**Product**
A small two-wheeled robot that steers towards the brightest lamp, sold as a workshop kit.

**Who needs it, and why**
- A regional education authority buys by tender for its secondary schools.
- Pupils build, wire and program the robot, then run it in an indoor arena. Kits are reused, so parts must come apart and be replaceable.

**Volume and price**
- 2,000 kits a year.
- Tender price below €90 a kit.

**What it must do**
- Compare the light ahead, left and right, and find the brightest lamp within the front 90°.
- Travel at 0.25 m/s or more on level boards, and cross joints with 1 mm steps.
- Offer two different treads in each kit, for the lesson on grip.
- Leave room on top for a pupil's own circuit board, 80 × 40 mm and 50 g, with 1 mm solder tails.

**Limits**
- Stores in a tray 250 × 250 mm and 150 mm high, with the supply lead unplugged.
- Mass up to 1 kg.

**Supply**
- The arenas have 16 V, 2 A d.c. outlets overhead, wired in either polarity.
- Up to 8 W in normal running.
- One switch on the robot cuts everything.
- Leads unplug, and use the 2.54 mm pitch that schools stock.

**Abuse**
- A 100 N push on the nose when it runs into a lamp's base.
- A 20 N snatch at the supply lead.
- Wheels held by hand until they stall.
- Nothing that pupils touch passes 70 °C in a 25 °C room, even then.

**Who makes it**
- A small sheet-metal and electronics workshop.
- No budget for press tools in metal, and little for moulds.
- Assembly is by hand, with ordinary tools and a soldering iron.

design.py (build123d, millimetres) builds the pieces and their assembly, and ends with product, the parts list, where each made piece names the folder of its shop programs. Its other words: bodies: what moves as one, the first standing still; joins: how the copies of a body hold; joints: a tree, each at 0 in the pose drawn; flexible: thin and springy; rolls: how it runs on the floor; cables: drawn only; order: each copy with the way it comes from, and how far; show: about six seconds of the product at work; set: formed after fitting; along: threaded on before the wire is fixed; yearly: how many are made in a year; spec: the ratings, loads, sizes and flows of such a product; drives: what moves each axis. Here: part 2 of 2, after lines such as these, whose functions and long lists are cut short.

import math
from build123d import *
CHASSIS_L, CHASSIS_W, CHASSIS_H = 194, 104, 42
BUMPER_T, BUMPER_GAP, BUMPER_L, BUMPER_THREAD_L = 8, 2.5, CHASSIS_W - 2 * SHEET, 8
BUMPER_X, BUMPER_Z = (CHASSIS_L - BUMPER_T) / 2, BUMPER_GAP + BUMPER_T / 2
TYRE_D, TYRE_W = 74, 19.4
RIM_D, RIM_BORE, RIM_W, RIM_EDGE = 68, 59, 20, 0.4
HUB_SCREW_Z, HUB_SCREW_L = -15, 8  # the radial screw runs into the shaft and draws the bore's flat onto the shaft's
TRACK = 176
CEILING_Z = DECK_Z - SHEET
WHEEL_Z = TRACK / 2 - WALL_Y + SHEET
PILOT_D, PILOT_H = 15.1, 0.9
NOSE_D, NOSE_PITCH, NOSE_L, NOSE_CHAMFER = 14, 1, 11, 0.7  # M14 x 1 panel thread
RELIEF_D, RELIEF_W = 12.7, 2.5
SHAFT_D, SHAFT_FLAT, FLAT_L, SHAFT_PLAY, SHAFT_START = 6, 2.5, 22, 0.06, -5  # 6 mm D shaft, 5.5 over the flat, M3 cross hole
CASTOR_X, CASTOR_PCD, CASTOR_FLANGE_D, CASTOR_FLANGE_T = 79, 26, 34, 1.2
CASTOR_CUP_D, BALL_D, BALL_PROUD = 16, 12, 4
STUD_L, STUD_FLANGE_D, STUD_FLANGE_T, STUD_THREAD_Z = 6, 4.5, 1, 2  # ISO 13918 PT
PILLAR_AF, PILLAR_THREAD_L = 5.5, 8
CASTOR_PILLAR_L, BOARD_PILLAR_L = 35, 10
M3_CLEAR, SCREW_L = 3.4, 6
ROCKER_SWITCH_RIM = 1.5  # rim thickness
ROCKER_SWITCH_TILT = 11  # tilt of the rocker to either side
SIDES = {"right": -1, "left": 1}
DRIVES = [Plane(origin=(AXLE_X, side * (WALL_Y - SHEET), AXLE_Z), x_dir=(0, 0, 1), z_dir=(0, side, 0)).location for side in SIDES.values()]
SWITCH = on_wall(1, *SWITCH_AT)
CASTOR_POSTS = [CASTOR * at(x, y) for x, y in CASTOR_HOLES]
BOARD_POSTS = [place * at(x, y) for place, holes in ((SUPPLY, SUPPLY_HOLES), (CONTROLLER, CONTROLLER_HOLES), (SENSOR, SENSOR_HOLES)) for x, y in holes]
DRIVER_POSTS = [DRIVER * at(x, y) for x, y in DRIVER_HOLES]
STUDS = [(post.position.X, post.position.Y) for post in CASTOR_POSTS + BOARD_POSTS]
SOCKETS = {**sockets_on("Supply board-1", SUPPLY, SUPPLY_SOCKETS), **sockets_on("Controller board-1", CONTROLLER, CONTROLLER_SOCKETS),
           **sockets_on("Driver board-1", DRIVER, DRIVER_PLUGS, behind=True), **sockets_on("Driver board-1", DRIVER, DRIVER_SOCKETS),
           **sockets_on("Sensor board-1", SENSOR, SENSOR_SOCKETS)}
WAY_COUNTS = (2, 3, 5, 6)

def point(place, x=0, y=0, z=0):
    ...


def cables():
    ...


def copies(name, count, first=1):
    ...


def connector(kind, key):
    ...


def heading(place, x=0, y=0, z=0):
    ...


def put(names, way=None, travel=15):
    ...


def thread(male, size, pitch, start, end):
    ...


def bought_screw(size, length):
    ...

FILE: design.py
TYRES = ["Ribbed tyre-1", "Block tyre-1"]
DECK_TAPES = ["Tape square-1", "Rear strip-1", "Cross strip-1", "Front strip-1"]
BELOW, ABOVE, LEFT, RIGHT = [0, 0, -1], [0, 0, 1], [0, 1, 0], [0, -1, 0]
bodies, joints, drives, joins, drive_steps, wheel_steps = {"chassis": []}, [], [], [], [], []

for n, ((name, side), drive, tyre_copy) in enumerate(zip(SIDES.items(), DRIVES, TYRES), 1):
    outward, body, unit = [0, side, 0], f"{name} wheel", [f"Gearmotor-{n}", f"Output shaft-{n}"]
    bodies[body] = [f"Output shaft-{n}", f"Wheel-{n}", tyre_copy, f"Hub screw-{n}"]
    joints.append({"name": body, "type": "hinge", "on": "chassis", "moves": body, "at": [round(v, 4) for v in point(drive, z=NOSE_L / 2)], "axis": LEFT})
    drives.append({"joint": body, "by": unit, "rated": 0.1, "peak": 0.3, "speed": 600})  # at 12 V; the driver's drop takes a sixth off speed and stall torque
    joins.append([tyre_copy, f"Wheel-{n}", "press"])  # the tyre is stretched on
    drive_steps += [{"put": unit, "path": [[0, -side * 13, 0], [0, 0, -45]]}, put(f"Nose washer-{n}", outward, 40), put(f"Nose nut-{n}", outward, 40)]
    wheel_steps += [{"group": body, "steps": [put(f"Wheel-{n}"), put(tyre_copy, outward, 25)]}, put(f"@{body}", outward, 25), put(f"Hub screw-{n}", ABOVE)]

bodies["castor ball"] = ["Castor ball-1"]
joints.append({"name": "castor", "type": "hinge", "on": "chassis", "moves": "castor ball", "at": [CASTOR_X, 0, BALL_D / 2], "axis": LEFT})

bodies["rocker"] = ["Switch rocker-1"]
joints.append({"name": "switch", "type": "hinge", "on": "chassis", "moves": "rocker", "at": [round(v, 4) for v in point(SWITCH, z=ROCKER_SWITCH_RIM / 2)], "axis": heading(SWITCH, y=1),
               "range": [0, 2 * ROCKER_SWITCH_TILT], "holds_by": ["Switch housing-1", "Switch rocker-1"]})

BOARD_PARTS = {"Supply board-1": ["Regulator-1", "Power jack-1"], "Sensor board-1": copies("Light cell", 3)}
board_steps = []
for name in dict.fromkeys(board_name for board_name, _ in SOCKETS):
    parts = [(connector("Socket", key), heading(place, z=1)) for key, (_, place) in SOCKETS.items() if key[0] == name] + [(part, BELOW) for part in BOARD_PARTS.get(name, [])]
    board_steps.append({"group": name.lower(), "steps": [put(name), *[put(part, way) for part, way in parts]]})

WELDED, CLINCHED = copies("Weld stud", len(STUDS)), [*copies("Driver standoff", len(DRIVER_POSTS)), "Tether nut-1"]
joins += [[copy, "Chassis-1", "weld"] for copy in WELDED]  # by capacitor discharge, through a bushed template that is pinned in the deck's two holes
joins += [[copy, "Chassis-1", "press"] for copy in CLINCHED]
joins += [[copy, "Chassis-1", "glue"] for copy in DECK_TAPES + copies("Wall strip", 2) + copies("Tape tab", 3) + ["Edge tape-1"]]
joins += [[part, name, "solder"] for name, parts in BOARD_PARTS.items() for part in parts]
joins += [[connector("Socket", key), key[0], "solder"] for key in SOCKETS]
joins += [[connector("Plug", key), connector("Socket", key), "press"] for key in SOCKETS]  # held by their sprung contacts, and pulled off by hand
joins += [["Tether plug-1", "Power jack-1", "press"]]  # likewise
joins += [["Switch housing-1", "Chassis-1", "snap"], ["Clip rivet-1", "Cable clip-1", "stake"]]

GEARMOTOR = "centre-shaft gear motor 37 mm, 12 V 2 W, 100 rpm, 0.1 N m at 0.17 A, stall 0.3 N m at 0.52 A, M14 x 1 nose, 6 mm D shaft with M3 cross hole"
ROCKER_SWITCH = "rectangular rocker switch 15 x 10.5, cut-out 13.5 x 8.5, 1-pole, 3 A"
BALL_CASTOR = "ball castor 12, flange 34 with 3 screws, steel ball, 8 kg"
FOAM = {"material": "foam", "finish": "#e6e4d2 foam"}

product = {
    "name": "Two-wheeled light-following robot",
    "yearly": 2000,  # workshop kits
    "pieces": {
        "Chassis": {"folder": "chassis", "material": "steel DC01", "finish": "#9ea8b8 paint"},
        "Wheel": {"folder": "wheel", "material": "ABS", "finish": "#141414 plastic"},
        "Ribbed tyre": {"folder": "ribbed_tyre", "material": "rubber NR", "finish": "black rubber"},
        "Block tyre": {"folder": "block_tyre", "material": "rubber NR", "finish": "black rubber"},
        "Supply board": {"folder": "supply_board", "material": "FR4", "finish": "#5a2c16 plastic"},
        "Controller board": {"folder": "controller_board", "material": "FR4", "finish": "green plastic"},
        "Driver board": {"folder": "driver_board", "material": "FR4", "finish": "#5a2c16 plastic"},
        "Sensor board": {"folder": "sensor_board", "material": "FR4", "finish": "#5a2c16 plastic"},
        "Tape square": {"folder": "tape_square", **FOAM},
        "Tape tab": {"folder": "tape_tab", **FOAM},
        "Wall strip": {"folder": "wall_strip", **FOAM},
        "Rear strip": {"folder": "rear_strip", **FOAM},
        "Cross strip": {"folder": "cross_strip", **FOAM},
        "Front strip": {"folder": "front_strip", **FOAM},
        "Gearmotor": {"bought": GEARMOTOR, "material": "steel", "finish": "zinc steel", "grams": 96,
                      "threads": [thread(True, NOSE_D, NOSE_PITCH, [0, 0, PILOT_H + RELIEF_W], [0, 0, NOSE_L])]},
        "Output shaft": {"bought": GEARMOTOR, "material": "steel", "finish": "steel", "grams": 9,
                         "threads": [thread(False, 3, 0.5, [SHAFT_FLAT, 0, WHEEL_Z + HUB_SCREW_Z], [-SHAFT_D / 2, 0, WHEEL_Z + HUB_SCREW_Z])]},
        "Nose washer": {"bought": "spring lock washer M14, DIN 127 B, 14.2 x 24.1 x 3", "material": "zinc steel", "finish": "zinc steel", "grams": 6.2},
        "Nose nut": {"bought": "ISO4035 M14x1"},
        "Hub screw": bought_screw(3, HUB_SCREW_L),  # 0.2 N m over its patch's drag: 330 N, 10 MPa under the collar
        "Castor cup": {"bought": BALL_CASTOR, "material": "zinc steel", "finish": "zinc steel", "grams": 20},
        "Castor ball": {"bought": BALL_CASTOR, "material": "bearing steel", "finish": "chrome", "grams": 7},
        "Weld stud": {"bought": "weld stud M3 x 6, ISO 13918 PT, steel 4.8, copper plated", "material": "mild steel S235", "finish": "copper plated steel", "grams": 0.35,
                      "threads": [thread(True, 3, 0.5, [0, 0, STUD_THREAD_Z], [0, 0, STUD_L])]},
        "Pillar washer": {"bought": "spring lock washer M3, DIN 7980, square section, 3.1 x 5.6 x 1", "material": "zinc steel", "finish": "zinc steel", "grams": 0.1},
        "Castor pillar": {"bought": "hexagon standoff M3 x 35, female-female, 5.5 across flats, brass", "material": "brass", "finish": "brass", "grams": 7,
                          "threads": [thread(False, 3, 0.5, [0, 0, 0], [0, 0, PILLAR_THREAD_L]), thread(False, 3, 0.5, [0, 0, CASTOR_PILLAR_L], [0, 0, CASTOR_PILLAR_L - PILLAR_THREAD_L])]},
        "Board pillar": {"bought": "hexagon standoff M3 x 10, female-female, 5.5 across flats, brass", "material": "brass", "finish": "brass", "grams": 1.7,
                         "threads": [thread(False, 3, 0.5, [0, 0, 0], [0, 0, BOARD_PILLAR_L])]},
        "Driver standoff": {"bought": "STANDOFF M3x8"},
        "Castor screw": bought_screw(3, SCREW_L),
        "Bumper": {"bought": "aluminium square bar 8 x 8, cut to 102, tapped M3 x 8 at both ends", "material": "aluminium", "finish": "#aab3c0 paint", "grams": 17,
                   "threads": [thread(False, 3, 0.5, [0, side * BUMPER_L / 2, 0], [0, side * (BUMPER_L / 2 - BUMPER_THREAD_L), 0]) for side in (-1, 1)]},
        "Bumper screw": bought_screw(3, SCREW_L),  # 0.5 N m over its patch's drag: 830 N, whose friction keeps the bar from turning
        "Board screw": bought_screw(3, SCREW_L),
        "Sink screw": bought_screw(3, SCREW_L),
        "Sink nut": {"bought": "ISO4032 M3"},
        "Tether screw": bought_screw(4, SCREW_L),
        "Tether nut": {"bought": "CLINCH M4"},
        "Tether clip": {"bought": "nylon P-clip 3 mm, 10 wide, M4, black", "material": "PA6", "finish": "black plastic", "grams": 0.5, "flexible": True},
        "Tether plug": {"bought": "angled DC plug 5.5 x 2.1, moulded on a 5 m lead of 2 x 0.5 mm2", "material": "PVC with nickel-plated brass contacts", "finish": "black plastic", "grams": 4},
        "Power jack": {"bought": "DC barrel socket 5.5 x 2.1, for boards, 24 V 2.5 A", "material": "PBT with nickel-plated brass contacts", "finish": "black plastic", "grams": 1.65},
        "Switch housing": {"bought": ROCKER_SWITCH, "material": "PA66", "finish": "black plastic", "grams": 1.4},
        "Switch rocker": {"bought": ROCKER_SWITCH, "material": "PA66", "finish": "red plastic", "grams": 0.5},
        "Regulator": {"bought": "voltage regulator L7812, TO-220, 12 V 1.5 A", "material": "tinned copper", "finish": "black plastic", "grams": 2},
        "Light cell": {"bought": "light-dependent resistor GL7528, 7 mm, 10 to 20 k at 10 lux", "material": "tinned copper", "finish": "#c8683a plastic", "grams": 0.4},
        **{f"Socket {ways} way": {"bought": f"polarised pin header KK 2.54, {ways} way, 3 A", "material": "PA6 with tinned brass pins", "finish": "white plastic", "grams": 0.15 * ways} for ways in WAY_COUNTS},
        **{f"Plug {ways} way": {"bought": f"crimp plug KK 2.54, {ways} way, 3 A", "material": "PA6", "finish": "white plastic", "grams": 0.15 * ways} for ways in WAY_COUNTS},
        "Cable clip": {"bought": "nylon side-entry cable clip 4.5 mm, 7 wide, black", "material": "PA6", "finish": "black plastic", "grams": 0.3},
        "Clip rivet": {"bought": "flat-head aluminium rivet 2.5 x 6", "material": "aluminium", "finish": "#aab3c0 paint", "grams": 0.1, "set": True},
        "Edge tape": {"bought": "PVC insulating tape 18 mm, blue", "material": "PVC", "finish": "#3d5078 plastic", "grams": 0.05, "flexible": True},
    },
    "bodies": bodies,
    "joins": joins,
    "joints": joints,
    "drives": drives,
    "rolls": {"along": [1, 0, 0], "wheels": [["right wheel", TYRES[0]], ["left wheel", TYRES[1]], ["castor", "Castor ball-1"]]},
    # Inlet: a 16 V 2 A DC adaptor of either polarity, off the robot; there is no battery. Its tether hangs from above the arena, so it never lies
    # on the floor; the P-clip takes its pull. The plug-in 1.6 A fuse, the 3 A rocker switch and the bridge leave 15 V; the switch stops everything.
    # 12 V rail: L7812, 0.46 A with the wheels slipping (1.4 W), 0.95 A stalled (2.7 W); to the driver by the three-wire lead (5 V, 0 V, 12 V).
    # Its tab (0 V) is greased and screwed to the steel wall, 13 K/W in all: 43 C slipping and 60 C stalled, the junction 74 C, in a 25 C room.
    # 5 V rail: L7805 on the 12 V rail, 0.1 A; to the driver by the same lead, to the controller by the two-wire lead, and on to the sensors.
    # Motors: 0.42 A stalled behind the driver, one L293D channel of 0.6 A each. Both leads are alike, red from pin 1 to the plus tag, which
    # turns the shaft clockwise seen from its end; the motors face opposite ways, so the driver board crosses the left one's outputs.
    # Driver inputs: two enables and four directions from port B 0 to 5, by the six-wire lead. Light cells: port A 0 to 2, by the five-wire lead.
    # The motors' wires are 0.34 mm2, the rest 0.25 mm2 (3 A). All leads are finished and tested on the bench, those of motors and switch soldered
    # to their tags. The motors' plugs (8 across corners) pass the deck hole one after the other, and their wires snap into the clip, before the
    # boards go in; the driver's two leads pass the wall's window. There are no brakes and no encoders.
    "cables": cables(),
    "order": [
        put("Chassis-1"), put(WELDED, BELOW), put(CLINCHED, RIGHT, 10), put("Cable clip-1", BELOW), put("Clip rivet-1", ABOVE),
        *drive_steps,
        put(copies("Pillar washer", len(BOARD_POSTS), len(CASTOR_POSTS) + 1), BELOW), put(copies("Board pillar", len(BOARD_POSTS)), BELOW),
        put(copies("Tape tab", 3), LEFT), put("Edge tape-1", [1, 0, 0]),
        *board_steps,
        put("@supply board-1", BELOW, 35), put("Sink screw-1", LEFT), put("Sink nut-1", RIGHT, 5),
        put("@controller board-1", BELOW, 35), put("@sensor board-1", BELOW, 35), put(copies("Board screw", len(BOARD_POSTS)), BELOW),
        put("@driver board-1", LEFT, 25), put(copies("Board screw", len(DRIVER_POSTS), len(BOARD_POSTS) + 1), LEFT),
        put(["Switch housing-1", "Switch rocker-1"], LEFT, 20),
        *[put(connector("Plug", key), heading(place, z=1), 12) for key, (_, place) in SOCKETS.items()],
        put(copies("Pillar washer", len(CASTOR_POSTS)), BELOW), put(copies("Castor pillar", 3), BELOW),
        put(["Castor cup-1", "Castor ball-1"], BELOW), put(copies("Castor screw", 3), BELOW),
        put("Bumper-1", [1, 0, 0]), put("Bumper screw-1", RIGHT), put("Bumper screw-2", LEFT),
        put("Tether plug-1", LEFT), put("Tether clip-1", LEFT), put("Tether screw-1", LEFT),
        *wheel_steps,
        put(DECK_TAPES, ABOVE), put(copies("Wall strip", 2), RIGHT),
    ],
    "show": [{"move": {"switch": 2 * ROCKER_SWITCH_TILT}, "seconds": 0.3}, {"light": True, "seconds": 0.3},
             {"move": {"roll": 400}, "seconds": 2.2}, {"move": {"roll": 280}, "seconds": 1.1}, {"move": {"roll": 600}, "seconds": 2.2}],
    "spec": {"grams": 770,
             "size": [CHASSIS_L, TRACK + RIM_W, TYRE_D], "volts": 16, "watts": 8,
             "loads": [{"on": "Chassis-1", "newtons": 100, "way": [-1, 0, 0], "at": [CHASSIS_L / 2, 0, CEILING_Z]},  # bumping a lamp's plate
                       {"on": "Bumper-1", "newtons": 100, "way": [-1, 0, 0], "at": [CHASSIS_L / 2, 0, BUMPER_Z]},  # bumping a low base
                       {"on": "Tether clip-1", "newtons": 20, "way": ABOVE},  # a snatch at the tether
                       *[{"joint": f"{name} wheel", "newton_metres": 0.3} for name in SIDES]]},
}
